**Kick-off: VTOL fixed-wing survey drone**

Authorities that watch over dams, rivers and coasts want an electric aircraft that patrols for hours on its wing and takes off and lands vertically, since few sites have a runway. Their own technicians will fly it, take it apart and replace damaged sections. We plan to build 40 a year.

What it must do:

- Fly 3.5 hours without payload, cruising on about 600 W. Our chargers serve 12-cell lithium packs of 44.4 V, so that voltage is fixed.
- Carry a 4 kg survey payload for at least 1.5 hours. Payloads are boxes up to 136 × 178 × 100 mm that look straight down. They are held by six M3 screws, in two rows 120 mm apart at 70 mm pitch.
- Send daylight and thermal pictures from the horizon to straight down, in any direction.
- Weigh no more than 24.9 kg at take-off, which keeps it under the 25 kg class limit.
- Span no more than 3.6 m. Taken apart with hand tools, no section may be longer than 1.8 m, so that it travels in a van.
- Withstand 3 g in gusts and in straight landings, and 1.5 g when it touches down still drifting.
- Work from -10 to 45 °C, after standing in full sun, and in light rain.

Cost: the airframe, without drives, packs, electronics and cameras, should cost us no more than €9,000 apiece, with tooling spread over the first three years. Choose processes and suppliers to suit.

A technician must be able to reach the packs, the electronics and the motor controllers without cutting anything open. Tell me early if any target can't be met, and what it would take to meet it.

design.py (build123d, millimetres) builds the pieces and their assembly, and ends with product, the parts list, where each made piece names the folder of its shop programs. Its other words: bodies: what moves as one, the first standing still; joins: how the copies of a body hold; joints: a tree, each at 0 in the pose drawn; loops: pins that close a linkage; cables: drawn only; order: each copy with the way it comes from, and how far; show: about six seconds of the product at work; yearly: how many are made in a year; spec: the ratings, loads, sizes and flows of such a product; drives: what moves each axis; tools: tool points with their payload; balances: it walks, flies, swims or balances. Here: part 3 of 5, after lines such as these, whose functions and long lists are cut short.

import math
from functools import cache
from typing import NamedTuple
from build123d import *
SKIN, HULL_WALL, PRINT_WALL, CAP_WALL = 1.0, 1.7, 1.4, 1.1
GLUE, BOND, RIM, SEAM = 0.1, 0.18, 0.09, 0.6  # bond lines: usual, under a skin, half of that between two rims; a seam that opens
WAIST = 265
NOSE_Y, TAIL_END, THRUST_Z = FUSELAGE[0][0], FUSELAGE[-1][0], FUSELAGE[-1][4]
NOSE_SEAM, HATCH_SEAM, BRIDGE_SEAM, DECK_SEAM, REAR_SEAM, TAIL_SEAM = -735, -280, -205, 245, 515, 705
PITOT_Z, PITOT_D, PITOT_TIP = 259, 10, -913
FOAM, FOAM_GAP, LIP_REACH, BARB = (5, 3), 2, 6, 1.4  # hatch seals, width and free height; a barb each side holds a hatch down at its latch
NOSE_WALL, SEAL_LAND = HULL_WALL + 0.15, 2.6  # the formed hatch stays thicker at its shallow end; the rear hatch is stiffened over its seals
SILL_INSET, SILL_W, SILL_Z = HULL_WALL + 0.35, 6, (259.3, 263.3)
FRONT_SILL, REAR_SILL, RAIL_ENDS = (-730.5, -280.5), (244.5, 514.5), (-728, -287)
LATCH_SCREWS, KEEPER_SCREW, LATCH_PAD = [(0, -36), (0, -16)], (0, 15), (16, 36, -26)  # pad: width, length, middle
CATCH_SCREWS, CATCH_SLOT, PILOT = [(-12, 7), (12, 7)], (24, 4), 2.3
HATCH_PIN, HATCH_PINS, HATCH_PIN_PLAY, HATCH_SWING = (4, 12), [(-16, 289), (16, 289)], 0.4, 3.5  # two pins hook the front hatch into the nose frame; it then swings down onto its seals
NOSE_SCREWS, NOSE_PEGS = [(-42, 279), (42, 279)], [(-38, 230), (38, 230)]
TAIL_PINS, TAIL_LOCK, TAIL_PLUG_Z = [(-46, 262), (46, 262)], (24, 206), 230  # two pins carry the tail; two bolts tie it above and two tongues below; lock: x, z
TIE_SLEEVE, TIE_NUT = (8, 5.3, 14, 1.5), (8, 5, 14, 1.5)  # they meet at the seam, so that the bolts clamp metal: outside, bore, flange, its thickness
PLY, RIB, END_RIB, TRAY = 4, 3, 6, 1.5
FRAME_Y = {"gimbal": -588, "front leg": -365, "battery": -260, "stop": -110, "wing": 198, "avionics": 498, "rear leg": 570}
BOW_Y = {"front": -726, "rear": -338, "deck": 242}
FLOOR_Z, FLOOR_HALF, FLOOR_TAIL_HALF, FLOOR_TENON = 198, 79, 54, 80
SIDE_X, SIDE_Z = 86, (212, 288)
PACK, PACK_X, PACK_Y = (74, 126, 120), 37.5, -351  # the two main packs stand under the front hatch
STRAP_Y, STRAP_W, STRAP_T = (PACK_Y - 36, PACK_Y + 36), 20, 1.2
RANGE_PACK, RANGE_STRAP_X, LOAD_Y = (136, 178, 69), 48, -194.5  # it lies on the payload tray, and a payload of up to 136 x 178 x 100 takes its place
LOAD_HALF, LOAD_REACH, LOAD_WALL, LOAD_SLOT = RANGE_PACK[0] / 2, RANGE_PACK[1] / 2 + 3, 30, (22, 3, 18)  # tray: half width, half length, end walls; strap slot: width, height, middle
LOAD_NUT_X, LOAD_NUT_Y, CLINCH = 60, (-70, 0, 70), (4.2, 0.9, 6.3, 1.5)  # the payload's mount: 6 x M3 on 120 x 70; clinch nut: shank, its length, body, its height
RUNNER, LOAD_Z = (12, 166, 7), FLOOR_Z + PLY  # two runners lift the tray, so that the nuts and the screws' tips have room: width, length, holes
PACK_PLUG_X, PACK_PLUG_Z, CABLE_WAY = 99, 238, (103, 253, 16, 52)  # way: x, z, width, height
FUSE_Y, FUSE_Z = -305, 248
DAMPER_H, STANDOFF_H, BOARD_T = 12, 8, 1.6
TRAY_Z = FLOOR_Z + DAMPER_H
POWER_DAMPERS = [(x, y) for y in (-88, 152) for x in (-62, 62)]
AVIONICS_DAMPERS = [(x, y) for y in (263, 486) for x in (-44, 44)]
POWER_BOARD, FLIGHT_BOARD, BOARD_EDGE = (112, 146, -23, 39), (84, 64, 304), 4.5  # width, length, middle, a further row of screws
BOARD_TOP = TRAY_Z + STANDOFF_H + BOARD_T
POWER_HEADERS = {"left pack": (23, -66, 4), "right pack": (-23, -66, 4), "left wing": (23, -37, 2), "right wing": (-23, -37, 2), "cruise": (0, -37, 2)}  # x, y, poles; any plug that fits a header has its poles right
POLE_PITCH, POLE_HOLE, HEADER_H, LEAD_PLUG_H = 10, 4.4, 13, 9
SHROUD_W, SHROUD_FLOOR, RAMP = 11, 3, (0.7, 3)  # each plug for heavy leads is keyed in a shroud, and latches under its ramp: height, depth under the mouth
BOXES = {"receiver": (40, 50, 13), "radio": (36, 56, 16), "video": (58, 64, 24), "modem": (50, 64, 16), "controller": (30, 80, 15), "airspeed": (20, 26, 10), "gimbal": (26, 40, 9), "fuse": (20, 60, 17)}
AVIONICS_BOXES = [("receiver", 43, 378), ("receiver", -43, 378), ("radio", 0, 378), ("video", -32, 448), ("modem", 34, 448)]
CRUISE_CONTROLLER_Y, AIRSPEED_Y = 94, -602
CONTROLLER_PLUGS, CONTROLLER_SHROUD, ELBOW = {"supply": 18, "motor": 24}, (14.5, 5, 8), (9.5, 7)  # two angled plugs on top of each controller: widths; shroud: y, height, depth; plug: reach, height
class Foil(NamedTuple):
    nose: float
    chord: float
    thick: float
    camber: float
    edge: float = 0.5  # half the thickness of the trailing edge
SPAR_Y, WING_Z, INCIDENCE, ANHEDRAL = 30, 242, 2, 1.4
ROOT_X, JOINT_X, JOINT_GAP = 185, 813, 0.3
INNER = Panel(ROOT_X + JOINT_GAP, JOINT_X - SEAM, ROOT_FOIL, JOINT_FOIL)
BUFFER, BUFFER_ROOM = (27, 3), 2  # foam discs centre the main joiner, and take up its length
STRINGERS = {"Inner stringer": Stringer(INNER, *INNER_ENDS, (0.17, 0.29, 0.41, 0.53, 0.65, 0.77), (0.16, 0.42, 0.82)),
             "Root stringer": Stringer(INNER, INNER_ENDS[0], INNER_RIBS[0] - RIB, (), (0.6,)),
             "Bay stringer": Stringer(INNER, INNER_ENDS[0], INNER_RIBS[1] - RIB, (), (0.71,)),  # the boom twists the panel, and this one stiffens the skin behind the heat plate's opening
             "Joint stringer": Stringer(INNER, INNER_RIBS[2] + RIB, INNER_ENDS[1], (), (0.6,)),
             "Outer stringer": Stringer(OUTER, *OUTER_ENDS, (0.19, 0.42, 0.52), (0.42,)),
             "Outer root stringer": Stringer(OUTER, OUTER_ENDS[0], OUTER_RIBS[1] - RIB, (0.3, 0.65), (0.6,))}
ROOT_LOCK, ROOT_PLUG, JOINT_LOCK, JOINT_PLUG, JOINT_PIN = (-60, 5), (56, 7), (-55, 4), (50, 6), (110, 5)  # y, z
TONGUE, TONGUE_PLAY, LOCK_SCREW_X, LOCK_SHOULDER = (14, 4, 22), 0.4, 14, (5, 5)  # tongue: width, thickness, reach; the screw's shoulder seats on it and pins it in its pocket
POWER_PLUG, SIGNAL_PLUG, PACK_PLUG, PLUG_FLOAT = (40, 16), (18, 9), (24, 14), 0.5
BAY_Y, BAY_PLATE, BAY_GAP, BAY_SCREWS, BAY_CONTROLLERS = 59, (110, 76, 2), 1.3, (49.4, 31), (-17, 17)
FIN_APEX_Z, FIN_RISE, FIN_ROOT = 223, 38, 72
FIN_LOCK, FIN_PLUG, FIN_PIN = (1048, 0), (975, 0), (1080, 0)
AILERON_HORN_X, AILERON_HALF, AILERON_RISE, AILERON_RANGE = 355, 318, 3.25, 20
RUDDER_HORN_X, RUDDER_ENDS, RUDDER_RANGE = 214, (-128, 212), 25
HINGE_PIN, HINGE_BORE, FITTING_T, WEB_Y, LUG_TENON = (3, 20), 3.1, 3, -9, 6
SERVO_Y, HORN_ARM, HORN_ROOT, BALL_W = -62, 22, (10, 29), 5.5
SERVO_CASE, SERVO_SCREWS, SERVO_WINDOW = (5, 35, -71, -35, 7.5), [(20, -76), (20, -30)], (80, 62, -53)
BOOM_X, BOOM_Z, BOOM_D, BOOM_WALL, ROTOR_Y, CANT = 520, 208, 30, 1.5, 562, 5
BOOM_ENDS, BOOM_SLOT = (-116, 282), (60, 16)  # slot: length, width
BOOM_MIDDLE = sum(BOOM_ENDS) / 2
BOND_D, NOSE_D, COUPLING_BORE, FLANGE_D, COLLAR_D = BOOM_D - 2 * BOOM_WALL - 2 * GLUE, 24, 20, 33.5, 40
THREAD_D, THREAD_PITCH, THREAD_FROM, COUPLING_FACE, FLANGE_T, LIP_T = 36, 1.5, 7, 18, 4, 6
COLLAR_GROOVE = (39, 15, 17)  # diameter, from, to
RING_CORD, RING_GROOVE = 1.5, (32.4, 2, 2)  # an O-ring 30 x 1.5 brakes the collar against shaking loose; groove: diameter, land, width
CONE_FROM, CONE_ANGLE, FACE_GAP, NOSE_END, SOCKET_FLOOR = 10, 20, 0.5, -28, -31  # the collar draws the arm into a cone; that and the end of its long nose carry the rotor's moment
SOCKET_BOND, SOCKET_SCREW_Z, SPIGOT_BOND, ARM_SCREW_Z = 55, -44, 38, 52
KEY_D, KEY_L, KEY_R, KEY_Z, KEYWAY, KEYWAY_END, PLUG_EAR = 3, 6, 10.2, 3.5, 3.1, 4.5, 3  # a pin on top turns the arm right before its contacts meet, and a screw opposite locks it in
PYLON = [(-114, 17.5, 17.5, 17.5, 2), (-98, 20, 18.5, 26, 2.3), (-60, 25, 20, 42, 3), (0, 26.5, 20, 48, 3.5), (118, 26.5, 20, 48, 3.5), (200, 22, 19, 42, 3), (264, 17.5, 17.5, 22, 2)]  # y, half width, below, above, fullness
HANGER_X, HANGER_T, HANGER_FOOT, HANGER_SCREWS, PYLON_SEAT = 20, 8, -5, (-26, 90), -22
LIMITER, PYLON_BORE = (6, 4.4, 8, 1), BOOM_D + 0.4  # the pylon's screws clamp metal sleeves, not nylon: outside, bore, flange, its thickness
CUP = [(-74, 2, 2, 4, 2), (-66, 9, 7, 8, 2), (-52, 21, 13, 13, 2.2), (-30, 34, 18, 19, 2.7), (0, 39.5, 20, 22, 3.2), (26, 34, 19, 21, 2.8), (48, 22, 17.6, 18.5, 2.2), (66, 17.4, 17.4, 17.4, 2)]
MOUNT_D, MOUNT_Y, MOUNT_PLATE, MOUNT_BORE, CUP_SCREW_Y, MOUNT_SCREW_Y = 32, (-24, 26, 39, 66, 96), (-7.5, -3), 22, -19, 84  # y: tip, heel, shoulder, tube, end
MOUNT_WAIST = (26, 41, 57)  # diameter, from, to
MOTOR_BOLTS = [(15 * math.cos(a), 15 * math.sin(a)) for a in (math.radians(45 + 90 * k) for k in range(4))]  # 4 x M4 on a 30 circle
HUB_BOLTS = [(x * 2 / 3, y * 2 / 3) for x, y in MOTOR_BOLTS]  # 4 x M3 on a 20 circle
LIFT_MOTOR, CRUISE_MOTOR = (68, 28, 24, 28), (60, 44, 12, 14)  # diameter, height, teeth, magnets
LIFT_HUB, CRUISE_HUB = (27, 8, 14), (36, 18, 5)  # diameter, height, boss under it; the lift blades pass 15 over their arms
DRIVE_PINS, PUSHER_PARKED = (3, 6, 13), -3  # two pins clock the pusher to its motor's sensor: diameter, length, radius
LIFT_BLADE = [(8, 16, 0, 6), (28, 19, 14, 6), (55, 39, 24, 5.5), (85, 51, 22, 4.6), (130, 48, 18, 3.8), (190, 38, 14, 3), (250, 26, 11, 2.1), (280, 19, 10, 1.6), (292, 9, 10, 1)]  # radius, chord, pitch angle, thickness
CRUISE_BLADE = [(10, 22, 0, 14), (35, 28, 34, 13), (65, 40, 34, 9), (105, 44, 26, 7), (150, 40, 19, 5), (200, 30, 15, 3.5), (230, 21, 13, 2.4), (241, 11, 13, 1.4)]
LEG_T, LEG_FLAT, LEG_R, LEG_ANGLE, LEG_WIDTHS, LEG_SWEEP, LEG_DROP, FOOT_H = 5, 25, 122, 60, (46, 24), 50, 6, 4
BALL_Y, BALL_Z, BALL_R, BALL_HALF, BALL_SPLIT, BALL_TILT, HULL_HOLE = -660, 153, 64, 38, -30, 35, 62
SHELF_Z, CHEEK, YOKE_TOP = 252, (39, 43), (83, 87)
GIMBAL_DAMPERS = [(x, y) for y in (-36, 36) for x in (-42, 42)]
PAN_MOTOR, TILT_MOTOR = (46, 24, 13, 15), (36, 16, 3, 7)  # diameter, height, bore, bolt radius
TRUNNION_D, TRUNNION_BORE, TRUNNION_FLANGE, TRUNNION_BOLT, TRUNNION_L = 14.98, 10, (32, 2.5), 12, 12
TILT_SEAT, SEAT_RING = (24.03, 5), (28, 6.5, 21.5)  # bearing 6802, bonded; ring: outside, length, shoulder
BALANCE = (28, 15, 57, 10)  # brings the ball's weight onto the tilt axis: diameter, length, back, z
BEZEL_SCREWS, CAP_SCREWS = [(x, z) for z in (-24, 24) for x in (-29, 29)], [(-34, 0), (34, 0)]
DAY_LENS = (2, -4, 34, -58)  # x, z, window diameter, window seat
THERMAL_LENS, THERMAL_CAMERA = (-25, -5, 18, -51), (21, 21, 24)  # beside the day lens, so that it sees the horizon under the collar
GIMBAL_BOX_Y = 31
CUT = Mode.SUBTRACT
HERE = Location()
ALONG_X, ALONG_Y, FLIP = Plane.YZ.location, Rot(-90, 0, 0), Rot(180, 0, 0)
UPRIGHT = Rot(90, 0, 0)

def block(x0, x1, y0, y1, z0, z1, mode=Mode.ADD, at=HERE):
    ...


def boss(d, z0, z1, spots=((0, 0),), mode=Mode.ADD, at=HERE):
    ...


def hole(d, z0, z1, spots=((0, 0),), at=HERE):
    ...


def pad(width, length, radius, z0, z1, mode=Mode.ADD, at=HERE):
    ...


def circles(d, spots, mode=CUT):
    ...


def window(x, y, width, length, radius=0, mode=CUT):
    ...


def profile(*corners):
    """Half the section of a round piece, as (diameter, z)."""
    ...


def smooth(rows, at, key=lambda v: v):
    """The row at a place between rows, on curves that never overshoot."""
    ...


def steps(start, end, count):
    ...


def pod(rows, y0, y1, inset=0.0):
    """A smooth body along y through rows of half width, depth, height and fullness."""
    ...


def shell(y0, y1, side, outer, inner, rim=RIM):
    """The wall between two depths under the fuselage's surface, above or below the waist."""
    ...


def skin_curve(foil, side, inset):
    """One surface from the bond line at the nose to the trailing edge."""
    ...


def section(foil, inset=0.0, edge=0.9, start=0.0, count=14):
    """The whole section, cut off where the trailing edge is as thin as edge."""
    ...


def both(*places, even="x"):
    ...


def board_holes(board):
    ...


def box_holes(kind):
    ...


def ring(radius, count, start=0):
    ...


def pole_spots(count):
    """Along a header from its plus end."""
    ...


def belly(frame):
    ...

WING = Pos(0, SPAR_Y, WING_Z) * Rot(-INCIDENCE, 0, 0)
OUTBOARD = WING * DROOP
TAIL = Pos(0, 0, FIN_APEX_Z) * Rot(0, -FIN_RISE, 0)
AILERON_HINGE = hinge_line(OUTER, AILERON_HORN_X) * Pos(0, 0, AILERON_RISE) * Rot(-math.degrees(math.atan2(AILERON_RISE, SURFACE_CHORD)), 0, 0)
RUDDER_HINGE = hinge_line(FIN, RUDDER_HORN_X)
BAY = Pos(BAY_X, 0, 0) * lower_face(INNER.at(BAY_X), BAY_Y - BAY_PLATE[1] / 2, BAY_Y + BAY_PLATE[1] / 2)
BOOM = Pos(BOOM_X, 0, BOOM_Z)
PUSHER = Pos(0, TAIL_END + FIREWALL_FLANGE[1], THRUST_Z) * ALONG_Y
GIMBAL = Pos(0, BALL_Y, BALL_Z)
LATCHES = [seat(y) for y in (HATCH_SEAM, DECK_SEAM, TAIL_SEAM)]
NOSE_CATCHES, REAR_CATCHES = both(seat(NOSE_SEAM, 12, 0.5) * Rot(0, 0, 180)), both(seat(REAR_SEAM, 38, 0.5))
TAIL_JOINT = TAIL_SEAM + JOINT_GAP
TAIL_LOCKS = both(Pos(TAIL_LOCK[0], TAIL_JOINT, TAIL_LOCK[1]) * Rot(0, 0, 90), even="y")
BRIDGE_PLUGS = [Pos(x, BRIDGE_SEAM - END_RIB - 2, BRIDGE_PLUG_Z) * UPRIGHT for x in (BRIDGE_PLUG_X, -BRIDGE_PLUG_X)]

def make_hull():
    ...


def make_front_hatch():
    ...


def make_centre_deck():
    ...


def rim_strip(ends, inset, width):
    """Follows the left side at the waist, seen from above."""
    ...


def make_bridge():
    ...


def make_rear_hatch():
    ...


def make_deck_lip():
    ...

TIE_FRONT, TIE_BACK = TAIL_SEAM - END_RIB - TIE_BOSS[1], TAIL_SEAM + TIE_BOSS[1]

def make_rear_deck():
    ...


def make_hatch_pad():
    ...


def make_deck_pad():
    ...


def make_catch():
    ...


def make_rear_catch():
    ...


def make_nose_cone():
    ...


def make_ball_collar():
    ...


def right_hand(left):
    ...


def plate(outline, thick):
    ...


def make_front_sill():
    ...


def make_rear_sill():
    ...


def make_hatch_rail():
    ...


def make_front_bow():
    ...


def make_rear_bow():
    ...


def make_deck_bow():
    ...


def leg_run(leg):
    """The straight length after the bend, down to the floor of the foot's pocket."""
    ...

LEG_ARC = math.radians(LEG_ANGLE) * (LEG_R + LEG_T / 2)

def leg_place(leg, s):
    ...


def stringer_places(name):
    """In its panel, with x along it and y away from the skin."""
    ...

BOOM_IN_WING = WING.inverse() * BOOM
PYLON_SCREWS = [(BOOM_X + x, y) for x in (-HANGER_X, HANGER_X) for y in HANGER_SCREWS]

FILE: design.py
@cache
def make_pylon():
    wing = BOOM_IN_WING.inverse()
    under = skin_curve(INNER.at(BOOM_X - 28), -1, -0.3)
    roof = Wire([under, *Wire.make_polygon([under @ 1, under @ 1 + Vector(40, 0), under @ 1 + Vector(40, 60), under @ 0 + Vector(-40, 60), under @ 0 + Vector(-40, 0), under @ 0], close=False).edges()])
    with BuildPart() as pylon:
        add(pod(PYLON, PYLON[0][0], PYLON[-1][0]))
        bays = [PYLON[0][0] + 16, *(SPAR_Y + y + dy for y in HANGER_SCREWS for dy in (-8, 7)), PYLON[-1][0] - 24]
        for y0, y1 in zip(bays[::2], bays[1::2]):
            add(pod(PYLON, y0, y1, PRINT_WALL), mode=CUT)
        add(wing * Solid.extrude(Plane.YZ.offset(BOOM_X - 40) * Face(roof), (80, 0, 0)), mode=CUT)
        boss(9, PYLON_SEAT + 1, HANGER_FOOT, PYLON_SCREWS, at=wing)
        boss(9, 0.5 - PYLON[3][2], 0, [(0, BOOM_MIDDLE)])
        hole(PYLON_BORE, -200, 300, at=ALONG_Y)
        hole(KEY_D + 2 * GLUE, -30, 0, [(0, BOOM_MIDDLE)])
        hole(10, -30, 0, [(0, BOOM_ENDS[0] - SOCKET_SCREW_Z), (0, BOOM_ENDS[1] + SOCKET_SCREW_Z)])
        hole(LIMITER[0] + 2 * GLUE, -60, 0, PYLON_SCREWS, wing)
        hole(LIMITER[2] + 0.3, -60, PYLON_SEAT + LIMITER[3], PYLON_SCREWS, wing)
    return pylon.part


def tube(outside, inside, z0, z1, lead=0.0):
    with BuildPart() as stock:
        boss(outside, z0, z1)
        if lead:
            chamfer(stock.edges().filter_by(GeomType.CIRCLE), lead)
        hole(inside, z0, z1)
    return stock.part


SOCKET_SCREW, COUPLING_SCREW = Pos(0, -BOOM_D / 2, SOCKET_SCREW_Z) * UPRIGHT, Pos(0, -FLANGE_D / 2, KEY_Z) * UPRIGHT
KEY, TUBE_PIN = Pos(0, KEY_R, KEY_Z) * ALONG_Y, Pos(0, BOOM_MIDDLE, -BOOM_D / 2) * FLIP


def socket_screws():
    """In the left boom tube; their holes set the rotors' cant. The right tube is the same piece, end for end."""
    return [BOOM.inverse() * coupling * SOCKET_SCREW for coupling in COUPLINGS[:2]]


@cache
def make_boom_tube():
    with BuildPart() as boom:
        add(ALONG_Y * tube(BOOM_D, BOOM_D - 2 * BOOM_WALL, *BOOM_ENDS))
        with BuildSketch():
            with Locations((0, BOOM_MIDDLE)):
                SlotOverall(*BOOM_SLOT, rotation=90)
        extrude(amount=BOOM_D, mode=CUT)
        for at in (*socket_screws(), TUBE_PIN):
            hole(KEYWAY, -5, 1, at=at)
    return boom.part


ARM_STARTS = COUPLING_FACE + FLANGE_T
ARM_ENDS = [ROTOR_Y - abs(y) - ARM_STARTS for y in BOOM_ENDS]


def arm_screws(end):
    """On top by the collar, underneath by the cup."""
    return [Pos(0, end + ARM_STARTS - ARM_SCREW_Z, BOOM_D / 2), Pos(0, MOUNT_SCREW_Y, -BOOM_D / 2) * FLIP]


def arm_tube(end):
    with BuildPart() as arm:
        add(ALONG_Y * tube(BOOM_D, BOOM_D - 2 * BOOM_WALL, MOUNT_Y[3], end))
        for at in arm_screws(end):
            hole(3.4, -5, 1, at=at)
    return arm.part


@cache
def make_front_arm():
    return arm_tube(ARM_ENDS[0])


@cache
def make_rear_arm():
    return arm_tube(ARM_ENDS[1])


NOSE_PLAY, COLLAR_BORE, COLLAR_RELIEF, MOUNT_HOLE = 0.05, BOOM_D + 0.4, THREAD_D + 0.4, 12


def cone(z):
    return NOSE_D + 2 * (z - CONE_FROM) * math.tan(math.radians(CONE_ANGLE)), z


def nose_profile():
    """The arm's nose, from its end to the flange."""
    nose = NOSE_D - NOSE_PLAY
    return [(nose - 1, NOSE_END), (nose, NOSE_END + 0.5), cone(CONE_FROM - NOSE_PLAY / 2 / math.tan(math.radians(CONE_ANGLE))), cone(COUPLING_FACE + FACE_GAP)]


@cache
def make_boom_socket():
    with BuildPart() as socket:
        revolve(profile((COUPLING_BORE, -SOCKET_BOND), (BOND_D - 1, -SOCKET_BOND), (BOND_D, 0.5 - SOCKET_BOND), (BOND_D, 0), (FLANGE_D, 0), (FLANGE_D, THREAD_FROM), (THREAD_D, THREAD_FROM),
                        (THREAD_D, COUPLING_FACE - 1), (THREAD_D - 2, COUPLING_FACE), cone(COUPLING_FACE), cone(CONE_FROM), (NOSE_D, SOCKET_FLOOR), (COUPLING_BORE, SOCKET_FLOOR)))
        hole(KEY_D, 0, 10, at=KEY)
        for at in (SOCKET_SCREW, COUPLING_SCREW):
            hole(3, -10, 1, at=at)
    return socket.part


@cache
def make_arm_spigot():
    end = ARM_STARTS + SPIGOT_BOND
    with BuildPart() as spigot:
        revolve(profile((COUPLING_BORE, NOSE_END), *nose_profile(), (FLANGE_D, COUPLING_FACE + FACE_GAP), (FLANGE_D, ARM_STARTS), (BOND_D, ARM_STARTS), (BOND_D, end - 0.5), (BOND_D - 1, end), (COUPLING_BORE, end)))
        block(-KEYWAY / 2, KEYWAY / 2, 0, NOSE_D, NOSE_END, KEYWAY_END, CUT)
        hole(KEYWAY, 0, NOSE_D, at=Pos(0, 0, KEYWAY_END) * ALONG_Y)
        block(-NOSE_D, NOSE_D, -KEYWAY / 2, KEYWAY / 2, NOSE_END, NOSE_END + PLUG_EAR, CUT)
        hole(3.4, -10, 0, at=COUPLING_SCREW)
        hole(3, 0, BOOM_D, at=Pos(0, 0, ARM_SCREW_Z) * ALONG_Y)
    return spigot.part


@cache
def make_collar():
    end = ARM_STARTS + LIP_T
    with BuildPart() as collar:
        revolve(profile((THREAD_D, THREAD_FROM), (COLLAR_D - 1, THREAD_FROM), (COLLAR_D, THREAD_FROM + 0.5), (COLLAR_D, end), (COLLAR_BORE, end),
                        (COLLAR_BORE, ARM_STARTS), (COLLAR_RELIEF, ARM_STARTS), (COLLAR_RELIEF, COUPLING_FACE), (THREAD_D, COUPLING_FACE)))
        hole(RING_GROOVE[0], ARM_STARTS + RING_GROOVE[1], ARM_STARTS + sum(RING_GROOVE[1:]))
        add(tube(COLLAR_D + 1, *COLLAR_GROOVE), mode=CUT)
    return collar.part


@cache
def make_motor_mount():
    tip_y, heel, shoulder, neck, end = MOUNT_Y
    with BuildPart() as mount:
        revolve(ALONG_Y * profile((0, tip_y), (MOUNT_D, tip_y), (MOUNT_D, neck), (BOND_D, neck), (BOND_D, end - 0.5), (BOND_D - 1, end), (MOUNT_BORE, end), (MOUNT_BORE, shoulder),
                                  (0, shoulder - 0.3 * MOUNT_BORE)), Axis.Y)
        add(ALONG_Y * tube(MOUNT_D + 1, *MOUNT_WAIST), mode=CUT)
        block(-MOUNT_D, MOUNT_D, tip_y, shoulder, MOUNT_PLATE[1], MOUNT_D, CUT)
        block(-MOUNT_D, MOUNT_D, tip_y, heel, -MOUNT_D, MOUNT_PLATE[0], CUT)
        hole(4.5, *MOUNT_PLATE, MOTOR_BOLTS)
        hole(MOUNT_HOLE, *MOUNT_PLATE)
        hole(3, *MOUNT_PLATE, [(0, CUP_SCREW_Y)])
        hole(3, -BOOM_D, 0, [(0, MOUNT_SCREW_Y)])
    return mount.part


@cache
def make_motor_cup():
    with BuildPart() as cup:
        add(pod(CUP, CUP[0][0], CUP[-1][0]))
        add(pod(CUP, CUP[1][0] + 1, CUP[-1][0] - 9, CAP_WALL), mode=CUT)
        hole(LIFT_MOTOR[0] + 3, MOUNT_PLATE[1], 30)
        hole(MOUNT_D + 0.3, MOUNT_Y[2], MOUNT_Y[3] + 1, at=ALONG_Y)
        boss(9.5, -18.3, MOUNT_PLATE[0], [(0, CUP_SCREW_Y)])
        hole(3.4, -30, 0, [(0, CUP_SCREW_Y)])
        hole(6.4, -30, MOUNT_PLATE[0] - 4, [(0, CUP_SCREW_Y)])
        hole(8, -30, MOUNT_PLATE[0] - 6, MOTOR_BOLTS)  # for the key, and to drain
    return cup.part

# Camera gimbal, about the ball's centre; the cameras look along -y

PLATE_Z = SHELF_Z + DAMPER_H - BALL_Z
PAN_BOLTS, TILT_BOLTS = ring(PAN_MOTOR[3], 4, 45), ring(TILT_MOTOR[3], 3, 90)
TRUNNION_BOLTS, CAP_SEAT = [(-TRUNNION_BOLT, 0), (TRUNNION_BOLT, 0)], CHEEK[1] + 5.5
DAY_CAMERA, DAY_SCREWS = (30, 32, -42, 14), [(DAY_LENS[0], -22), (DAY_LENS[0], 2)]  # width, height, front, back
LEFT, RIGHT = ALONG_X, Rot(0, 0, 180) * ALONG_X


@cache
def make_payload_plate():
    with BuildSketch() as outline:
        RectangleRounded(100, 92, 8)
        circles(3.4, GIMBAL_DAMPERS + PAN_BOLTS + [(x, GIMBAL_BOX_Y) for _, x in box_holes("gimbal")])
        Circle(10.5, mode=CUT)  # the slip ring comes out with the camera head
        for x in (-34, 34):
            window(x, 0, 18, 44, 6)
    return plate(outline.sketch, TRAY)


@cache
def make_yoke():
    cheek_r = math.sqrt(BALL_R**2 - CHEEK[1] ** 2)
    with BuildPart() as yoke:
        with BuildSketch(Plane.YZ.offset(CHEEK[0])):
            Circle(cheek_r)
            window(0, YOKE_TOP[1] / 2, 52, YOKE_TOP[1], mode=Mode.ADD)
            window(0, 73, 12, 12, 4)
        extrude(amount=CHEEK[1] - CHEEK[0])
        boss(7, CHEEK[1], CHEEK[1] + 3, CAP_SCREWS, at=LEFT)
        hole(PILOT, CHEEK[0], CHEEK[1] + 3, CAP_SCREWS, LEFT)
        mirror(about=Plane.YZ)
        boss(106, *YOKE_TOP)
        hole(3.4, *YOKE_TOP, PAN_BOLTS)
        hole(8.2, *YOKE_TOP)
        hole(2.9, *CHEEK, TILT_BOLTS, LEFT)
        hole(6, *CHEEK, at=LEFT)
        hole(15.2, *CHEEK, at=RIGHT)
        hole(1.7, *CHEEK, TRUNNION_BOLTS, RIGHT)
    return yoke.part


@cache
def make_yoke_cap():
    """Rounds the ball off outside a cheek, with a duct for the leads."""
    with BuildPart() as cap:
        Sphere(BALL_R)
        block(-14, 14, 0, YOKE_TOP[0] - 0.3, 0, 52)
        Sphere(BALL_R - PRINT_WALL, mode=CUT)
        block(-12.6, 12.6, 0, YOKE_TOP[0] - 1.7, 0, 50.6, CUT)
        split(bisect_by=Plane.XY.offset(CHEEK[1]))
        boss(8.6, CHEEK[1] + 3, 50.4, CAP_SCREWS)
        hole(3.2, 0, BALL_R, CAP_SCREWS)
        hole(6, CAP_SEAT, BALL_R, CAP_SCREWS)
    return cap.part


def ball_blank(inset=0.0):
    with BuildPart() as blank:
        Sphere(BALL_R - inset, rotation=(0, 90, 0))
        Box(2 * (BALL_HALF - inset), 200, 200, mode=Mode.INTERSECT)
    return blank.part


@cache
def make_ball_body():
    rotor_face = CHEEK[0] - TILT_MOTOR[1]
    with BuildPart() as ball:
        add(ball_blank())
        add(ball_blank(1.8), mode=CUT)
        boss(BALANCE[0] + 4, -BALL_R, 6 - BALANCE[2], [(0, BALANCE[3])], at=UPRIGHT)
        add(ball_blank(), mode=Mode.INTERSECT)
        hole(BALANCE[0] + 2 * GLUE, -BALANCE[2], 0, [(0, BALANCE[3])], UPRIGHT)
        boss(TILT_MOTOR[0] + 6, rotor_face - 3, BALL_HALF - 1, at=LEFT)
        hole(TILT_MOTOR[0] + 2, rotor_face, BALL_HALF, at=LEFT)
        hole(2.9, 0, BALL_HALF, TILT_BOLTS, LEFT)
        boss(SEAT_RING[0] + 5, BALL_HALF - SEAT_RING[1] - 2, BALL_HALF - 1, at=RIGHT)
        hole(SEAT_RING[0] + 3 * GLUE, BALL_HALF - SEAT_RING[1], BALL_HALF, at=RIGHT)
        hole(SEAT_RING[2], 0, BALL_HALF, at=RIGHT)
        for x, z in BEZEL_SCREWS:
            block(*sorted((x - math.copysign(4, x), math.copysign(BALL_HALF - 1, x))), BALL_SPLIT, BALL_SPLIT + 10, z - 4, z + 4)
        block(-BALL_R, BALL_R, -BALL_R, BALL_SPLIT, -BALL_R, BALL_R, CUT)
        hole(PILOT, -BALL_SPLIT - 11, -BALL_SPLIT, BEZEL_SCREWS, UPRIGHT)
    return ball.part


@cache
def make_ball_face():
    shelf = DAY_LENS[1] - DAY_CAMERA[1] / 2
    with BuildPart() as face:
        add(ball_blank())
        add(ball_blank(1.8), mode=CUT)
        boss(9, -BALL_SPLIT, BALL_R, BEZEL_SCREWS, at=UPRIGHT)
        for x, z, d, y in (DAY_LENS, THERMAL_LENS):
            boss(d + 3, -y - 10, BALL_R, [(x, z)], at=UPRIGHT)
        block(-BALL_R, BALL_R, BALL_SPLIT, BALL_R, -BALL_R, BALL_R, CUT)
        block(DAY_LENS[0] - 10, DAY_LENS[0] + 10, -BALL_R, DAY_CAMERA[3] - 4, shelf - 3, shelf)
        add(ball_blank(), mode=Mode.INTERSECT)
        for x, z, d, y in (DAY_LENS, THERMAL_LENS):
            hole(d + 2 * GLUE, -y, BALL_R, [(x, z)], UPRIGHT)
            hole(d - 4 + 2 * GLUE, -y - 11, BALL_R, [(x, z)], UPRIGHT)
        hole(2.9, shelf - 4, shelf + 1, DAY_SCREWS)
        hole(3.2, -BALL_SPLIT - 1, BALL_R, BEZEL_SCREWS, UPRIGHT)
        hole(6, -BALL_SPLIT + 4, BALL_R, BEZEL_SCREWS, UPRIGHT)
    return face.part


@cache
def make_bearing_ring():
    (seat_d, seat_l), (outside, length, shoulder) = TILT_SEAT, SEAT_RING
    with BuildPart() as housing:
        revolve(profile((shoulder, -length), (outside, -length), (outside, 0), (seat_d + 0.6, 0), (seat_d, -0.3), (seat_d, -seat_l), (shoulder, -seat_l)))
    return housing.part


@cache
def make_balance_weight():
    with BuildPart() as weight:
        boss(BALANCE[0], 0, BALANCE[1])
    return weight.part


@cache
def make_trunnion():
    flange_d, flange_t = TRUNNION_FLANGE
    with BuildPart() as trunnion:
        revolve(profile((TRUNNION_BORE, -TRUNNION_L), (TRUNNION_D - 1, -TRUNNION_L), (TRUNNION_D, 0.5 - TRUNNION_L), (TRUNNION_D, 0), (flange_d, 0), (flange_d, flange_t), (TRUNNION_BORE, flange_t)))
        hole(2.4, 0, flange_t, TRUNNION_BOLTS)
    return trunnion.part


# Bought units

@cache
def make_tube(outside, inside, length, lead=0.0):
    return tube(outside, inside, 0, length, lead)


def motor_bearings(motor):
    return (1.5, motor[1] - 11)


def stack(motor):
    """Outside diameter, bottom and top of a motor's laminations."""
    return motor[0] - 10, 10, motor[1] - 8


@cache
def make_stator(motor):
    d, z0, z1 = stack(motor)
    with BuildPart() as stator:
        with BuildSketch(Plane.XY.offset(z0)):
            Circle(d / 2 - 11)
            with PolarLocations(d / 2 - 6.5, motor[2]):
                Rectangle(11, 2.4)
            with PolarLocations(d / 2 - 0.9, motor[2]):
                Rectangle(1.4, 2.4 * d / motor[2])
        extrude(amount=z1 - z0)
        boss(37, 0, 6)
        boss(23, 0, motor[1] - 6)
        hole(17, 0, motor[1])
        hole(19, 0, motor_bearings(motor)[0] + 5)
        hole(19, motor_bearings(motor)[1], motor[1])
        hole(4, 0, 6, MOTOR_BOLTS)
    return stator.part


@cache
def make_winding(motor):
    d, z0, z1 = stack(motor)
    with BuildPart() as winding:
        with Locations((0, 0, (z0 + z1) / 2)), PolarLocations(d / 2 - 6, motor[2]):
            Box(8, 2.6 * (d - 20) / motor[2] + 0.4, z1 - z0 + 4)
            Box(9, 2.4, z1 - z0, mode=CUT)
        revolve(profile((d - 23, z0 - 2.5), (d - 17, z0 - 2.5), (d - 17, z0 - 0.5), (d - 23, z0 - 0.5)))
    return winding.part


@cache
def make_motor_bearing():
    return tube(19, 10.02, 0, 5)


def bell(motor, hub):
    d, top = motor[:2]
    _, z0, z1 = stack(motor)
    revolve(profile((0, 0.4), (12.5, 0.4), (12.5, 1.45), (10, 1.45), (10, top - 5.95), (12.5, top - 5.95), (12.5, top - 5), (30, top - 5), (36, top - 2.5), (d - 4, top - 2.5), (d - 4, 7), (d, 7),
                    (d, top - 1.5), (d - 3, top), (hub[0], top), (hub[0], top + hub[2]), (0, top + hub[2])))
    with Locations((0, 0, (z0 + z1) / 2)), PolarLocations(d / 2 - 3, motor[3]):
        Box(2.6, 2.4 * (d - 8) / motor[3], z1 - z0)


@cache
def make_lift_bell():
    seat_z = LIFT_MOTOR[1] + LIFT_HUB[2]
    with BuildPart() as rotor:
        bell(LIFT_MOTOR, LIFT_HUB)
        boss(6, seat_z, seat_z + 4)
        hole(3, seat_z - 5, seat_z, HUB_BOLTS)
    return rotor.part


@cache
def make_cruise_bell():
    seat_z = CRUISE_MOTOR[1] + CRUISE_HUB[2]
    with BuildPart() as rotor:
        bell(CRUISE_MOTOR, CRUISE_HUB)
        boss(8, seat_z, seat_z + CRUISE_HUB[1] + 13)
        boss(DRIVE_PINS[0], seat_z, seat_z + DRIVE_PINS[1], ring(DRIVE_PINS[2], 2, PUSHER_PARKED))
        hole(7, CRUISE_MOTOR[1] - 3, CRUISE_MOTOR[1], ring(23, 6))
    return rotor.part


def propeller(blade, hub, level):
    """Turns counter-clockwise and pulls along +z."""
    def cut(r):
        chord, pitch, thick = smooth(blade, r)
        return Pos(r, 0, level) * Rot(pitch, 0, 0) * RIGHT * section(Foil(-0.3 * chord - 1.5, chord, thick / chord, 0.03, 0), edge=0.3, count=6)
    one = Solid.make_loft([cut(r) for r in steps(blade[0][0], blade[-1][0], 18)])
    with BuildPart() as prop:
        boss(hub[0], 0, hub[1])
        add([one, one.rotate(Axis.Z, 180)])
    return prop.part


@cache
def make_rotor_ccw():
    with BuildPart() as rotor:
        add(propeller(LIFT_BLADE, LIFT_HUB, 4.2))
        hole(6.05, -1, 20)
        hole(3.2, -1, 20, HUB_BOLTS)
        hole(6.2, LIFT_HUB[1], 20, HUB_BOLTS)
    return rotor.part


@cache
def make_rotor_cw():
    return right_hand(make_rotor_ccw())


@cache
def make_pusher():
    with BuildPart() as pusher:
        add(propeller(CRUISE_BLADE, CRUISE_HUB, CRUISE_HUB[1] / 2))
        hole(8.05, -1, 30)
        hole(DRIVE_PINS[0] + 0.1, CRUISE_HUB[1] - DRIVE_PINS[1] - 1, 30, ring(DRIVE_PINS[2], 2))
    return pusher.part


@cache
def make_servo():
    x0, x1, y0, y1, half = SERVO_CASE
    with BuildPart() as servo:
        block(x0, x1, y0, y1, -half, half)
        fillet(servo.edges().filter_by(Axis.X), 1.5)
        block(SERVO_SCREWS[0][0] - 6, SERVO_SCREWS[0][0] + 6, y0 - 9, y1 + 9, -3, -1)
        hole(3.2, -4, 0, SERVO_SCREWS)
        hole(6, x0, x0 + 8, [(SERVO_Y, 0)], ALONG_X)
    return servo.part


@cache
def make_servo_arm():
    with BuildPart() as arm:
        with BuildSketch(Plane.YZ):
            with Locations((0, -HORN_ARM / 2)):
                SlotCenterToCenter(HORN_ARM, 7, rotation=90)
            circles(3, [(0, -HORN_ARM)])
        extrude(amount=FITTING_T / 2, both=True)
        boss(10, -FITTING_T / 2, SERVO_CASE[0] - 0.1, at=ALONG_X)
        boss(5.94, 0, SERVO_CASE[0] + 7.9, at=ALONG_X)  # 25-tooth spline
    return arm.part


@cache
def make_pushrod():
    eyes = [(0, 0), (SERVO_Y, 0)]
    with BuildPart() as rod:
        boss(3, SERVO_Y, 0, at=ALONG_Y)
        boss(4.4, SERVO_Y, SERVO_Y + 15, at=ALONG_Y)
        boss(4.4, -15, 0, at=ALONG_Y)
        boss(8.5, -1.75, 1.75, eyes, at=ALONG_X)
        with Locations(*((0, y, 0) for y, _ in eyes)):
            Sphere(3.03, rotation=(0, 90, 0), mode=CUT)
    return rod.part


@cache
def make_link_ball():
    with BuildPart() as ball:
        Sphere(3)
        Box(8, 8, 4, mode=Mode.INTERSECT)
        boss(4.4, -BALL_W / 2, BALL_W / 2)
        hole(3.05, -BALL_W, BALL_W)
    return ball.part


def keyed(width, high, z0, z1, mode=Mode.ADD, taper=0):
    with BuildSketch(Plane.XY.offset(z0)) as outline:
        Polygon((-width / 2, -high / 2), (width / 2, -high / 2), (width / 2, high / 2 - 2), (width / 2 - 2, high / 2), (2 - width / 2, high / 2), (-width / 2, high / 2 - 2), align=None)
    extrude(outline.sketch, z1 - z0, taper=taper, mode=mode)


@cache
def make_plug(size):
    """Only the packs' plugs are held by their grip; the others have room to float."""
    width, high = size
    play = -0.03 if size == PACK_PLUG else 2 * PLUG_FLOAT
    with BuildPart() as plug:
        block(-width / 2, width / 2, -high / 2, high / 2, JOINT_GAP, 15)
        block(-width / 2 - 2, width / 2 + 2, -high / 2, high / 2, END_RIB + 0.4, END_RIB + 2)
        keyed(width - 3 - play, high - 3 - play, -5, JOINT_GAP)
        keyed(width - 3 - play, high - 3 - play, -5, -7, taper=20)
    return plug.part


@cache
def make_socket(size):
    width, high = size
    with BuildPart() as socket:
        block(-width / 2, width / 2, -high / 2, high / 2, -15, -JOINT_GAP)
        block(-width / 2 - 2, width / 2 + 2, -high / 2, high / 2, -END_RIB - 2, -END_RIB - 0.4)
        keyed(width - 3, high - 3, -7.5, 0, CUT)
        keyed(width - 1.8, high - 1.8, -JOINT_GAP, -2, CUT, 30)
    return socket.part


def shroud(length, high, depth):
    """z = 0 is its mouth."""
    ramp, under = RAMP
    with BuildPart() as wall:
        block(-length / 2, length / 2, -SHROUD_W / 2, SHROUD_W / 2, -high, 0)
        keyed(length - 3, SHROUD_W - 3, -depth, 0, CUT)
        with BuildSketch(Plane.YZ):
            Polygon((-SHROUD_W / 2, -1), (-SHROUD_W / 2 - ramp, -under), (-SHROUD_W / 2, -under), align=None)
        extrude(amount=3, both=True)
    return wall.part


@cache
def make_latching_plug(length, depth, reach, high):
    """Stands on a shroud's mouth; a thumb on the head of its rocker frees the hook."""
    ramp, under = RAMP
    face, arm, hook = -SHROUD_W / 2, -SHROUD_W / 2 - ramp - 0.3, -under - 0.05
    with BuildPart() as plug:
        block(-length / 2, length / 2, face, reach, 0, high)
        keyed(length - 3.1, SHROUD_W - 3.1, 0.2 - depth, 0)
        with BuildSketch(Plane.YZ):
            Polygon((face, 3), (face, 4), (arm, 4), (arm - 0.8, high), (arm - 2, high), (arm - 1.2, 4), (arm - 1.2, hook - 1.4), (arm, hook - 1.4), (face - 0.1, hook - 0.4), (face - 0.1, hook), (arm, hook), (arm, 3), align=None)
        extrude(amount=3, both=True)
    return plug.part


@cache
def make_header(count):
    """Soldered through the power board; z = 0 is its mouth."""
    with BuildPart() as header:
        add(shroud(count * POLE_PITCH + 2, HEADER_H, HEADER_H - SHROUD_FLOOR))
        boss(POLE_HOLE - 0.3, -HEADER_H - BOARD_T - 1.5, -HEADER_H, pole_spots(count))
    return header.part


def make_lead_plug(count):
    return make_latching_plug(count * POLE_PITCH + 2, HEADER_H - SHROUD_FLOOR, SHROUD_W / 2, LEAD_PLUG_H)


def make_controller_plug(name):
    return make_latching_plug(CONTROLLER_PLUGS[name], CONTROLLER_SHROUD[2], *ELBOW)


CONTROLLER_MOUTHS = {name: Rot(0, 0, turn) * Pos(0, CONTROLLER_SHROUD[0], BOXES["controller"][2] + CONTROLLER_SHROUD[1]) for name, turn in (("supply", 180), ("motor", 0))}
CONTACTS, INSERT_L = ring(5.5, 3, 90), 18


@cache
def make_arm_plug():
    """Two ears clock it in the nose and set its depth."""
    with BuildPart() as plug:
        boss(COUPLING_BORE - GLUE, NOSE_END, NOSE_END + INSERT_L)
        block(1 - NOSE_D / 2, NOSE_D / 2 - 1, -PLUG_EAR / 2, PLUG_EAR / 2, NOSE_END, NOSE_END + PLUG_EAR)
        boss(4, NOSE_END - 10, NOSE_END, CONTACTS)
        chamfer(plug.edges().group_by(Axis.Z)[0], 0.8)
    return plug.part


@cache
def make_arm_receptacle():
    """Its flange lies on the socket's floor, and the tip of the socket's screw clocks it; its contacts float."""
    with BuildPart() as receptacle:
        boss(COUPLING_BORE - GLUE, SOCKET_FLOOR - INSERT_L, SOCKET_FLOOR)
        boss(NOSE_D - 0.6, SOCKET_FLOOR, SOCKET_FLOOR + 2)
        hole(4 + PLUG_FLOAT, NOSE_END - 11, NOSE_END, CONTACTS)
        hole(KEYWAY, -7, 0, at=SOCKET_SCREW)
    return receptacle.part


@cache
def make_box(kind):
    """A housed electronic unit, with two tapped holes underneath and fins or a lid on top."""
    width, length, high = BOXES[kind]
    with BuildPart() as unit:
        pad(width, length, 2.5, 0, high)
        if kind in ("controller", "video", "radio"):
            with Locations((0, 0, high)), GridLocations(5, 0, int(width / 5) - 1, 1):
                Box(2.6, length - 26, 6, mode=CUT)
        else:
            chamfer(unit.edges().group_by(Axis.Z)[-1], 1)
        if kind == "controller":
            for name, mouth in CONTROLLER_MOUTHS.items():
                length, depth = CONTROLLER_PLUGS[name], CONTROLLER_SHROUD[2]
                block(-length / 2, length / 2, -SHROUD_W / 2, SHROUD_W / 2, -depth - 1, 0, CUT, mouth)
                add(mouth * shroud(length, depth + 1, depth))
        hole(3, 0, 5, box_holes(kind))
    return unit.part


@cache
def make_battery(size):
    with BuildPart() as pack:
        Box(*size, align=(Align.CENTER, Align.CENTER, Align.MIN))
        fillet(pack.edges().filter_by(Axis.Y), 4)
    return pack.part


@cache
def make_strap():
    width, high = 2 * PACK_X + PACK[0], PACK[2] + PLY
    with BuildPart() as strap:
        pad(width + 1 + 2 * STRAP_T, high + 2 * STRAP_T, 1.7, -STRAP_W / 2, STRAP_W / 2)
        pad(width + 1, high + 0.1, 0.1, -STRAP_W / 2, STRAP_W / 2, CUT)
    return strap.part


@cache
def make_range_strap():
    """Over the pack, out through the slots in the tray's walls and back onto itself."""
    half, top, eye = RANGE_PACK[1] / 2, TRAY + RANGE_PACK[2], LOAD_SLOT[2] + LOAD_SLOT[1] / 2
    with BuildPart() as strap:
        block(-STRAP_W / 2, STRAP_W / 2, 0, half + STRAP_T, eye - STRAP_T, top + STRAP_T)
        block(-STRAP_W / 2, STRAP_W / 2, 0, LOAD_REACH + STRAP_T, eye - STRAP_T, LOAD_WALL + STRAP_T)
        block(-STRAP_W / 2, STRAP_W / 2, 0, half + 2 * STRAP_T, LOAD_WALL, top - 4)
        block(-STRAP_W, STRAP_W, 0, half, 0, top, CUT)
        block(-STRAP_W, STRAP_W, half + STRAP_T, LOAD_REACH, eye, LOAD_WALL, CUT)
        mirror(about=Plane.XZ)
    return strap.part


@cache
def make_limiter(size, length):
    """A flanged metal sleeve; z = 0 is the flange's outer face."""
    outside, bore, flange, thick = size
    with BuildPart() as limiter:
        revolve(profile((bore, 0), (flange, 0), (flange, thick), (outside, thick), (outside, length - 0.3), (outside - 0.6, length), (bore, length)))
    return limiter.part


@cache
def make_buffer():
    with BuildPart() as foam:
        boss(BUFFER[0], 0, BUFFER[1])
    return foam.part


@cache
def make_damper():
    with BuildPart() as damper:
        revolve(profile((3, 0), (12, 0), (12, 3), (9, DAMPER_H / 2), (12, DAMPER_H - 3), (12, DAMPER_H), (3, DAMPER_H), (3, DAMPER_H - 5), (0, DAMPER_H - 5), (0, 5), (3, 5)))
    return damper.part


@cache
def make_sill_foam(ends):
    return plate(rim_strip((ends[0] + 0.5, ends[1] - 0.5), SILL_INSET + 0.2, FOAM[0]), FOAM[1])


@cache
def make_lip_foam(seam, way, wall):
    """At its free height, which the hatch squeezes by a third."""
    with BuildPart() as foam:
        add(shell(*sorted((seam + way * (LIP_REACH - FOAM[0]), seam + way * LIP_REACH)), 1, wall + FOAM_GAP - FOAM[1], wall + FOAM_GAP - 0.02, rim=SILL_Z[1] + FOAM[1] - WAIST))
    return foam.part


@cache
def make_slot_edging():
    length, width = BOOM_SLOT
    with BuildPart() as edging:
        with BuildSketch(Plane.XY.shift_origin((0, BOOM_MIDDLE, 0))):
            SlotOverall(length - GLUE, width - GLUE, rotation=90)
            SlotOverall(length - 3, width - 3, rotation=90, mode=CUT)
        extrude(amount=BOOM_D)
        boss(BOOM_D, *BOOM_ENDS, mode=Mode.INTERSECT, at=ALONG_Y)
        hole(BOOM_D - 6, *BOOM_ENDS, at=ALONG_Y)
    return edging.part


@cache
def make_gnss_antenna():
    with BuildPart() as antenna:
        revolve(profile((0, -12), (6, -12), (6, 0), (28, 0), (28, 13), (25.5, 15), (25, 54), (21, 57), (0, 57)))
    return antenna.part


@cache
def make_whip_antenna():
    with BuildPart() as antenna:
        revolve(profile((0, -12), (6, -12), (6, 0), (17, 0), (17, 40), (15, 44), (14.5, 125), (10, 129), (0, 129)))
    return antenna.part


@cache
def make_pitot_tube():
    length = NOSE_Y + 24 - PITOT_TIP
    with BuildPart() as pitot:
        revolve(profile((0, 0), (PITOT_D, 0), (PITOT_D, length - 4), (5, length), (2, length), (2, 10), (0, 10)))
        boss(3, -10, 0, [(-2.5, 0), (2.5, 0)])
    return pitot.part


@cache
def make_camera(width, high, length, lens_d, lens_l):
    """Its lens looks along +z from the front of the case."""
    with BuildPart() as camera:
        pad(width, high, 2, -length, 0)
        boss(lens_d, 0, lens_l)
    return camera.part


@cache
def make_day_camera():
    width, high, front, back = DAY_CAMERA
    with BuildPart() as camera:
        add(Pos(DAY_LENS[0], front, DAY_LENS[1]) * UPRIGHT * make_camera(width, high, back - front, DAY_LENS[2] - 4, front - DAY_LENS[3] - 1))
        hole(2.5, DAY_LENS[1] - high / 2, DAY_LENS[1] - high / 2 + 4, DAY_SCREWS)
    return camera.part


@cache
def make_window(d):
    with BuildPart() as pane:
        boss(d, 0, 2)
    return pane.part


@cache
def make_gimbal_stator(motor, screw):
    """Its mounting face is z = 0; the rotor hangs below."""
    d, high, bore, bolts = motor
    with BuildPart() as stator:
        revolve(profile((bore, 0), (d, 0), (d, -5.5), (d - 8, -5.5), (d - 8, 5.6 - high), (bore, 5.6 - high)))
        hole(screw, -5, 0, PAN_BOLTS if motor is PAN_MOTOR else TILT_BOLTS)
    return stator.part


@cache
def make_gimbal_rotor(motor, screw):
    d, high, bore, bolts = motor
    with BuildPart() as rotor:
        revolve(profile((bore, -high), (d, -high), (d, -6), (d - 7.9, -6), (d - 7.9, 5.5 - high), (bore, 5.5 - high)))
        hole(screw, -high, 5 - high, PAN_BOLTS if motor is PAN_MOTOR else TILT_BOLTS)
    return rotor.part


@cache
def make_slip_ring():
    with BuildPart() as case:
        revolve(profile((0, 8), (12.5, 8), (12.5, 2), (20, 2), (20, 0), (12.5, 0), (12.5, -18), (8.06, -18), (8.06, 4), (0, 4)))
    return case.part


@cache
def make_slip_ring_core():
    with BuildPart() as core:
        boss(8, -PAN_MOTOR[1] - 4, 3.9)
    return core.part


@cache
def make_latch():
    with BuildPart() as latch:
        pad(*LATCH_PAD[:2], 2, 0, 1.2, at=Pos(0, LATCH_PAD[2]))
        block(-8, 8, -47, -12, 1.2, 6.5)
        chamfer(latch.edges().filter_by(Axis.X).group_by(Axis.Z)[-1], 2.5)
        block(-6.8, 6.8, -48, -11, 1.2, 3.8, CUT)
        pad(20, 44, 4, 2.5, 4.5, at=Pos(0, 2))
        pad(15, 40, 2, 2.5, 4.5, CUT, Pos(0, 2))
        hole(3.2, 0, 2, LATCH_SCREWS)
        hole(6.2, 1.2, 7, LATCH_SCREWS)
    return latch.part


@cache
def make_keeper():
    with BuildPart() as keeper:
        block(-5.5, 5.5, 6, 22, 0, 1.2)
        block(-5.5, 5.5, 20.8, 22, 0, 5.7)
        block(-5.5, 5.5, 20.8, 24.5, 4.5, 5.7)
        hole(3.2, 0, 2, [KEEPER_SCREW])
    return keeper.part


@cache
def make_switch():
    with BuildPart() as switch:
        revolve(profile((0, -20), (11, -20), (11, -4), (7, -4), (7, 4), (4, 4), (4, 8), (0, 8)))
    return switch.part


# Standard parts

HEADS = {"ISO4762": {2.5: (4.5, 2.5, 2), 3: (5.5, 3, 2.5), 4: (7, 4, 3), 5: (8.5, 5, 4)}, "ISO7380": {3: (5.7, 1.65, 2), 4: (7.6, 2.2, 2.5), 5: (9.5, 2.75, 3)},
         "ISO10642": {3: (6.72, 1.86, 2)}, "TAPPING": {2.2: (4.2, 1.8, 1.5), 2.9: (5.5, 2.4, 2)}}  # across, high, key


@cache
def make_screw(name):
    standard, size = name.split()
    d, length = map(float, size.lstrip("M").split("x"))
    head, high, key = HEADS[standard][d]
    point = [(0.2 * d, -length), (d, 0.8 * d - length)] if standard == "TAPPING" else [(0.77 * d, -length), (d, 0.12 * d - length)]
    top = {"ISO4762": [(d, 0), (head, 0), (head, 0.9 * high), (0.9 * head, high)], "ISO7380": [(d, 0), (head, 0), (head, 0.15 * high), (0.9 * head, 0.4 * high), (0.55 * head, high)],
           "ISO10642": [(d, -high), (head, 0)], "TAPPING": [(d, 0), (head, 0), (head, 0.57 * high), (0.65 * head, high)]}[standard]
    with BuildPart() as screw:
        revolve(profile((0, -length), *point, *top, (0, top[-1][1])))
        with BuildSketch(Plane.XY.offset(top[-1][1])):
            RegularPolygon(key / 2, 4 if standard == "TAPPING" else 6, major_radius=False)
        extrude(amount=-0.55 * high, mode=CUT)
    return screw.part


LOCK_THREAD = 5


@cache
def make_lock_screw():
    d, length = LOCK_SHOULDER
    end = -length - LOCK_THREAD
    with BuildPart() as screw:
        revolve(profile((0, end), (3.1, end), (4, end + 0.5), (4, -length), (d, -length), (d, 0), (8, 0), (8, 3.6), (7.2, 4), (0, 4)))
        with BuildSketch(Plane.XY.offset(4)):
            RegularPolygon(1.5, 6, major_radius=False)
        extrude(amount=-2.2, mode=CUT)
    return screw.part


@cache
def make_nut(d, flats, high, collar=0.0):
    with BuildPart() as nut:
        with BuildSketch():
            RegularPolygon(flats / 2, 6, major_radius=False)
        extrude(amount=high)
        if collar:
            boss(flats - 1, high, high + collar)
        hole(d, 0, high + collar)
    return nut.part


@cache
def make_clinch_nut():
    shank, shank_l, body, high = CLINCH
    with BuildPart() as nut:
        revolve(profile((3, -shank_l), (shank, -shank_l), (shank, 0), (body, 0), (body, high), (3, high)))
    return nut.part


@cache
def make_pin(d, length):
    with BuildPart() as pin:
        boss(d, 0, length)
        chamfer(pin.edges().filter_by(GeomType.CIRCLE), 0.3)
    return pin.part


@cache
def make_o_ring(bore, cord):
    with BuildPart() as o_ring:
        Torus((bore + cord) / 2, cord / 2)
    return o_ring.part


# Where the copies stand; left comes before right

ARMS = both(*(BOOM * Pos(0, way * ROTOR_Y) * Rot(0, CANT, 0) * Rot(0, 0, 90 + 90 * way) for way in (-1, 1)))  # left front, left rear, right front, right rear
COUPLINGS = [arm * Pos(0, end + ARM_STARTS) * UPRIGHT for arm, end in zip(ARMS, 2 * ARM_ENDS)]
LIFT_MOTORS = [arm * Pos(0, 0, MOUNT_PLATE[1]) for arm in ARMS]
LIFT_BELLS = [motor * Rot(0, 0, 90) for motor in LIFT_MOTORS]  # parked along the booms
LIFT_HUBS = [at * Pos(0, 0, LIFT_MOTOR[1] + LIFT_HUB[2]) for at in LIFT_BELLS]
PUSHER_SEAT = CRUISE_MOTOR[1] + CRUISE_HUB[2] + CRUISE_HUB[1]
PUSHER_HUB = PUSHER * Pos(0, 0, PUSHER_SEAT) * Rot(0, 0, PUSHER_PARKED)
HINGES = [*both(OUTBOARD * AILERON_HINGE), *both(TAIL * RUDDER_HINGE)]  # ailerons, ruddervators
PIN_PROUD = FITTING_T / 2 + 0.4  # at a free end the hinge pin stands out of its lug, which it must not leave in frost
AILERON_PINS = (HINGE_PIN[1] / 2 - AILERON_HALF - PIN_PROUD, 0, AILERON_HALF + PIN_PROUD - HINGE_PIN[1] / 2)
RUDDER_PINS = (RUDDER_ENDS[0] + HINGE_PIN[1] / 2, RUDDER_ENDS[1] + PIN_PROUD - HINGE_PIN[1] / 2)
EYES = [hinge * Pos(-FITTING_T / 2 - BALL_W / 2, y, -HORN_ARM) for hinge in HINGES for y in (SERVO_Y, 0)]
LOCKS = both(WING * Pos(ROOT_X, *ROOT_LOCK), OUTBOARD * Pos(0, *JOINT_LOCK), TAIL * Pos(FIN_ROOT, *FIN_LOCK), even="y") + TAIL_LOCKS
POWER_PLUGS = [*both(WING * Pos(ROOT_X, *ROOT_PLUG) * ALONG_X), Pos(0, TAIL_JOINT, TAIL_PLUG_Z) * ALONG_Y]
SIGNAL_PLUGS = [*both(OUTBOARD * Pos(0, *JOINT_PLUG) * ALONG_X), *both(TAIL * Pos(FIN_ROOT, *FIN_PLUG) * ALONG_X)]
PACK_PLUGS = [Pos(x, FRAME_Y["front leg"] + PLY / 2 - END_RIB - 0.3, PACK_PLUG_Z) * UPRIGHT * Rot(0, 0, 90) for x in (PACK_PLUG_X, -PACK_PLUG_X)] + BRIDGE_PLUGS[:1]
LOAD = Pos(0, LOAD_Y, LOAD_Z)
BOOM_TUBES = [at * Pos(0, -BOOM_MIDDLE) for at in both(BOOM * Pos(0, BOOM_MIDDLE), even="y")]
BAYS = both(WING * BAY)
CROWNS = [Pos(0, FRAME_Y[leg], belly(leg) - LEG_DROP) for leg in ("front leg", "rear leg")]
FEET = [Pos(p.X, p.Y) for crown, leg in zip(CROWNS, ("front leg", "rear leg")) for p in [(crown * leg_place(leg, LEG_ARC + leg_run(leg))).position]]
TRAY_TOP = TRAY_Z + TRAY
DAMPERS = [*(Pos(x, y, FLOOR_Z) for x, y in POWER_DAMPERS + AVIONICS_DAMPERS), *(Pos(x, y + BALL_Y, SHELF_Z) for x, y in GIMBAL_DAMPERS)]
STANDOFFS = [Pos(x, y + size[2], TRAY_Z) for size in (POWER_BOARD, FLIGHT_BOARD) for x, y in board_holes(size)]
TRAY_BOXES = [("controller", Pos(0, CRUISE_CONTROLLER_Y, TRAY_TOP)), *((kind, Pos(x, y, TRAY_TOP)) for kind, x, y in AVIONICS_BOXES), ("gimbal", GIMBAL * Pos(0, GIMBAL_BOX_Y, PLATE_Z + TRAY) * Rot(0, 0, 90))]
CONTROLLERS = [*(bay * Pos(0, y, BAY_PLATE[2]) * Rot(0, 0, turn) for bay, turn in zip(BAYS, (-90, 90)) for y in BAY_CONTROLLERS), TRAY_BOXES[0][1]]
HEADERS = [Pos(x, y + POWER_BOARD[2], BOARD_TOP + HEADER_H) * Rot(0, 0, 180 * (x < 0)) for x, y, _ in POWER_HEADERS.values()]
TIE_HEAD, TIE_END = TIE_FRONT - TIE_SLEEVE[3], TIE_BACK + TIE_NUT[3]
FUSES = both(Pos(SIDE_X + PLY / 2, FUSE_Y, FUSE_Z) * Rot(0, 90, 0))
AIRSPEED = Pos(0, AIRSPEED_Y, SHELF_Z) * Rot(0, 0, 90)
PAN, TILT = GIMBAL * Pos(0, 0, PLATE_Z), Pos(CHEEK[0], 0) * LEFT

def frame_at(y):
    return Pos(0, y) * UPRIGHT


def spanwise(panel_place, x, y=0, z=0, even="z"):
    """Left and right, for a rib or a tube at x."""
    return both(panel_place * Pos(x, y, z) * ALONG_X, even=even)


def on(places, spots, z=0.0, turn=HERE):
    return [at * Pos(x, y, z) * turn for at in places for x, y in spots]


def stringers(name):
    """Those of the left wing, then those of the right."""
    return both(*((WING if STRINGERS[name].panel is INNER else OUTBOARD) * at for at in stringer_places(name)), even="z")


def along_hinges(aileron, rudder):
    return [*(hinge * Pos(x, 0) * ALONG_X for hinge in HINGES[:2] for x in aileron), *(hinge * Pos(way * x, 0) * ALONG_X for hinge, way in zip(HINGES[2:], (1, -1)) for x in rudder)]


def box_places(kind):
    return [at for name, at in TRAY_BOXES if name == kind]


SCREWS = {"Nose screw": "TAPPING 2.9x13", "Latch screw": "TAPPING 2.9x9.5", "Catch screw": "TAPPING 2.9x9.5", "Leg bolt": "ISO7380 M5x25", "Tail bolt": "ISO4762 M5x30",
          "Damper screw": "ISO7380 M3x8", "Tray screw": "ISO7380 M3x6", "Board screw": "ISO7380 M3x6", "Box screw": "ISO7380 M3x6", "Sensor screw": "ISO7380 M3x8", "Fuse screw": "ISO7380 M3x8",
          "Firewall screw": "ISO10642 M3x8", "Motor screw": "ISO4762 M4x10", "Rotor screw": "ISO7380 M3x12", "Pylon screw": "ISO4762 M4x25",
          "Bay screw": "TAPPING 2.9x9.5", "Controller screw": "ISO7380 M3x6", "Servo screw": "TAPPING 2.9x13", "Link screw": "ISO4762 M3x10", "Arm screw": "ISO7380 M3x5",
          "Socket screw": "ISO7380 M3x6", "Coupling screw": "ISO7380 M3x8", "Cup screw": "ISO4762 M3x8", "Pan screw": "ISO7380 M3x6", "Yoke screw": "ISO7380 M3x8", "Cheek screw": "ISO4762 M2.5x8", "Ball screw": "ISO4762 M2.5x6",
          "Camera screw": "ISO4762 M2.5x6", "Trunnion screw": "TAPPING 2.2x6.5", "Cap screw": "TAPPING 2.9x9.5", "Face screw": "TAPPING 2.9x13"}


def screws(name, places):
    return [at * make_screw(SCREWS[name]) for at in places]


if __name__ == "__main__":
    assembly = Compound(children=[
        HERE * make_hull(),  # Hull-1
        HERE * make_front_hatch(),  # Front hatch-1
        HERE * make_bridge(),  # Bridge-1
        HERE * make_centre_deck(),  # Centre deck-1
        HERE * make_rear_hatch(),  # Rear hatch-1
        HERE * make_rear_deck(),  # Rear deck-1
        HERE * make_nose_cone(),  # Nose cone-1
        HERE * make_ball_collar(),  # Ball collar-1
        HERE * make_hatch_pad(),  # Hatch pad-1
        HERE * make_deck_pad(),  # Deck pad-1
        frame_at(BOW_Y["front"]) * make_front_bow(),  # Front bow-1
        *[at * make_pin(*HATCH_PIN) for at in on([frame_at(NOSE_SEAM + 0.5)], HATCH_PINS, 0, FLIP)],  # Hatch pin
        frame_at(BOW_Y["rear"]) * make_rear_bow(),  # Rear bow-1
        frame_at(BOW_Y["deck"]) * make_deck_bow(),  # Deck bow-1
        HERE * make_deck_lip(),  # Deck lip-1
        *[at * make_front_sill() for at in both(Pos(0, 0, sum(SILL_Z) / 2), even="z")],  # Front sill
        *[at * make_rear_sill() for at in both(Pos(0, 0, sum(SILL_Z) / 2), even="z")],  # Rear sill
        *[at * make_hatch_rail() for at in both(Pos(0, 0, SILL_Z[1] + FOAM_GAP + PLY / 2), even="z")],  # Hatch rail
        *[at * make_sill_foam(FRONT_SILL) for at in both(Pos(0, 0, SILL_Z[1] + FOAM[1] / 2), even="z")],  # Front sill seal
        *[at * make_sill_foam(REAR_SILL) for at in both(Pos(0, 0, SILL_Z[1] + FOAM[1] / 2), even="z")],  # Rear sill seal
        HERE * make_lip_foam(NOSE_SEAM, 1, NOSE_WALL),  # Nose seal-1
        HERE * make_lip_foam(HATCH_SEAM, -1, HULL_WALL),  # Bridge seal-1
        HERE * make_lip_foam(DECK_SEAM, 1, SEAL_LAND),  # Deck seal-1
        HERE * make_lip_foam(REAR_SEAM, -1, SEAL_LAND),  # Rear deck seal-1
        *[at * make_latch() for at in LATCHES],  # Latch
        *[at * make_keeper() for at in LATCHES],  # Keeper
        *screws("Latch screw", on(LATCHES, [*LATCH_SCREWS, KEEPER_SCREW], 1.2)),  # Latch screw
        *[at * Pos(0, 0, 1) * make_catch() for at in NOSE_CATCHES],  # Catch
        *[at * Pos(0, 0, 1) * make_rear_catch() for at in REAR_CATCHES],  # Rear catch
        *screws("Catch screw", on(NOSE_CATCHES + REAR_CATCHES, CATCH_SCREWS, 2)),  # Catch screw
        *screws("Nose screw", on([frame_at(NOSE_SEAM + PLY)], NOSE_SCREWS, 0, FLIP)),  # Nose screw
        Pos(0, NOSE_Y + 24, PITOT_Z) * UPRIGHT * make_pitot_tube(),  # Pitot tube-1
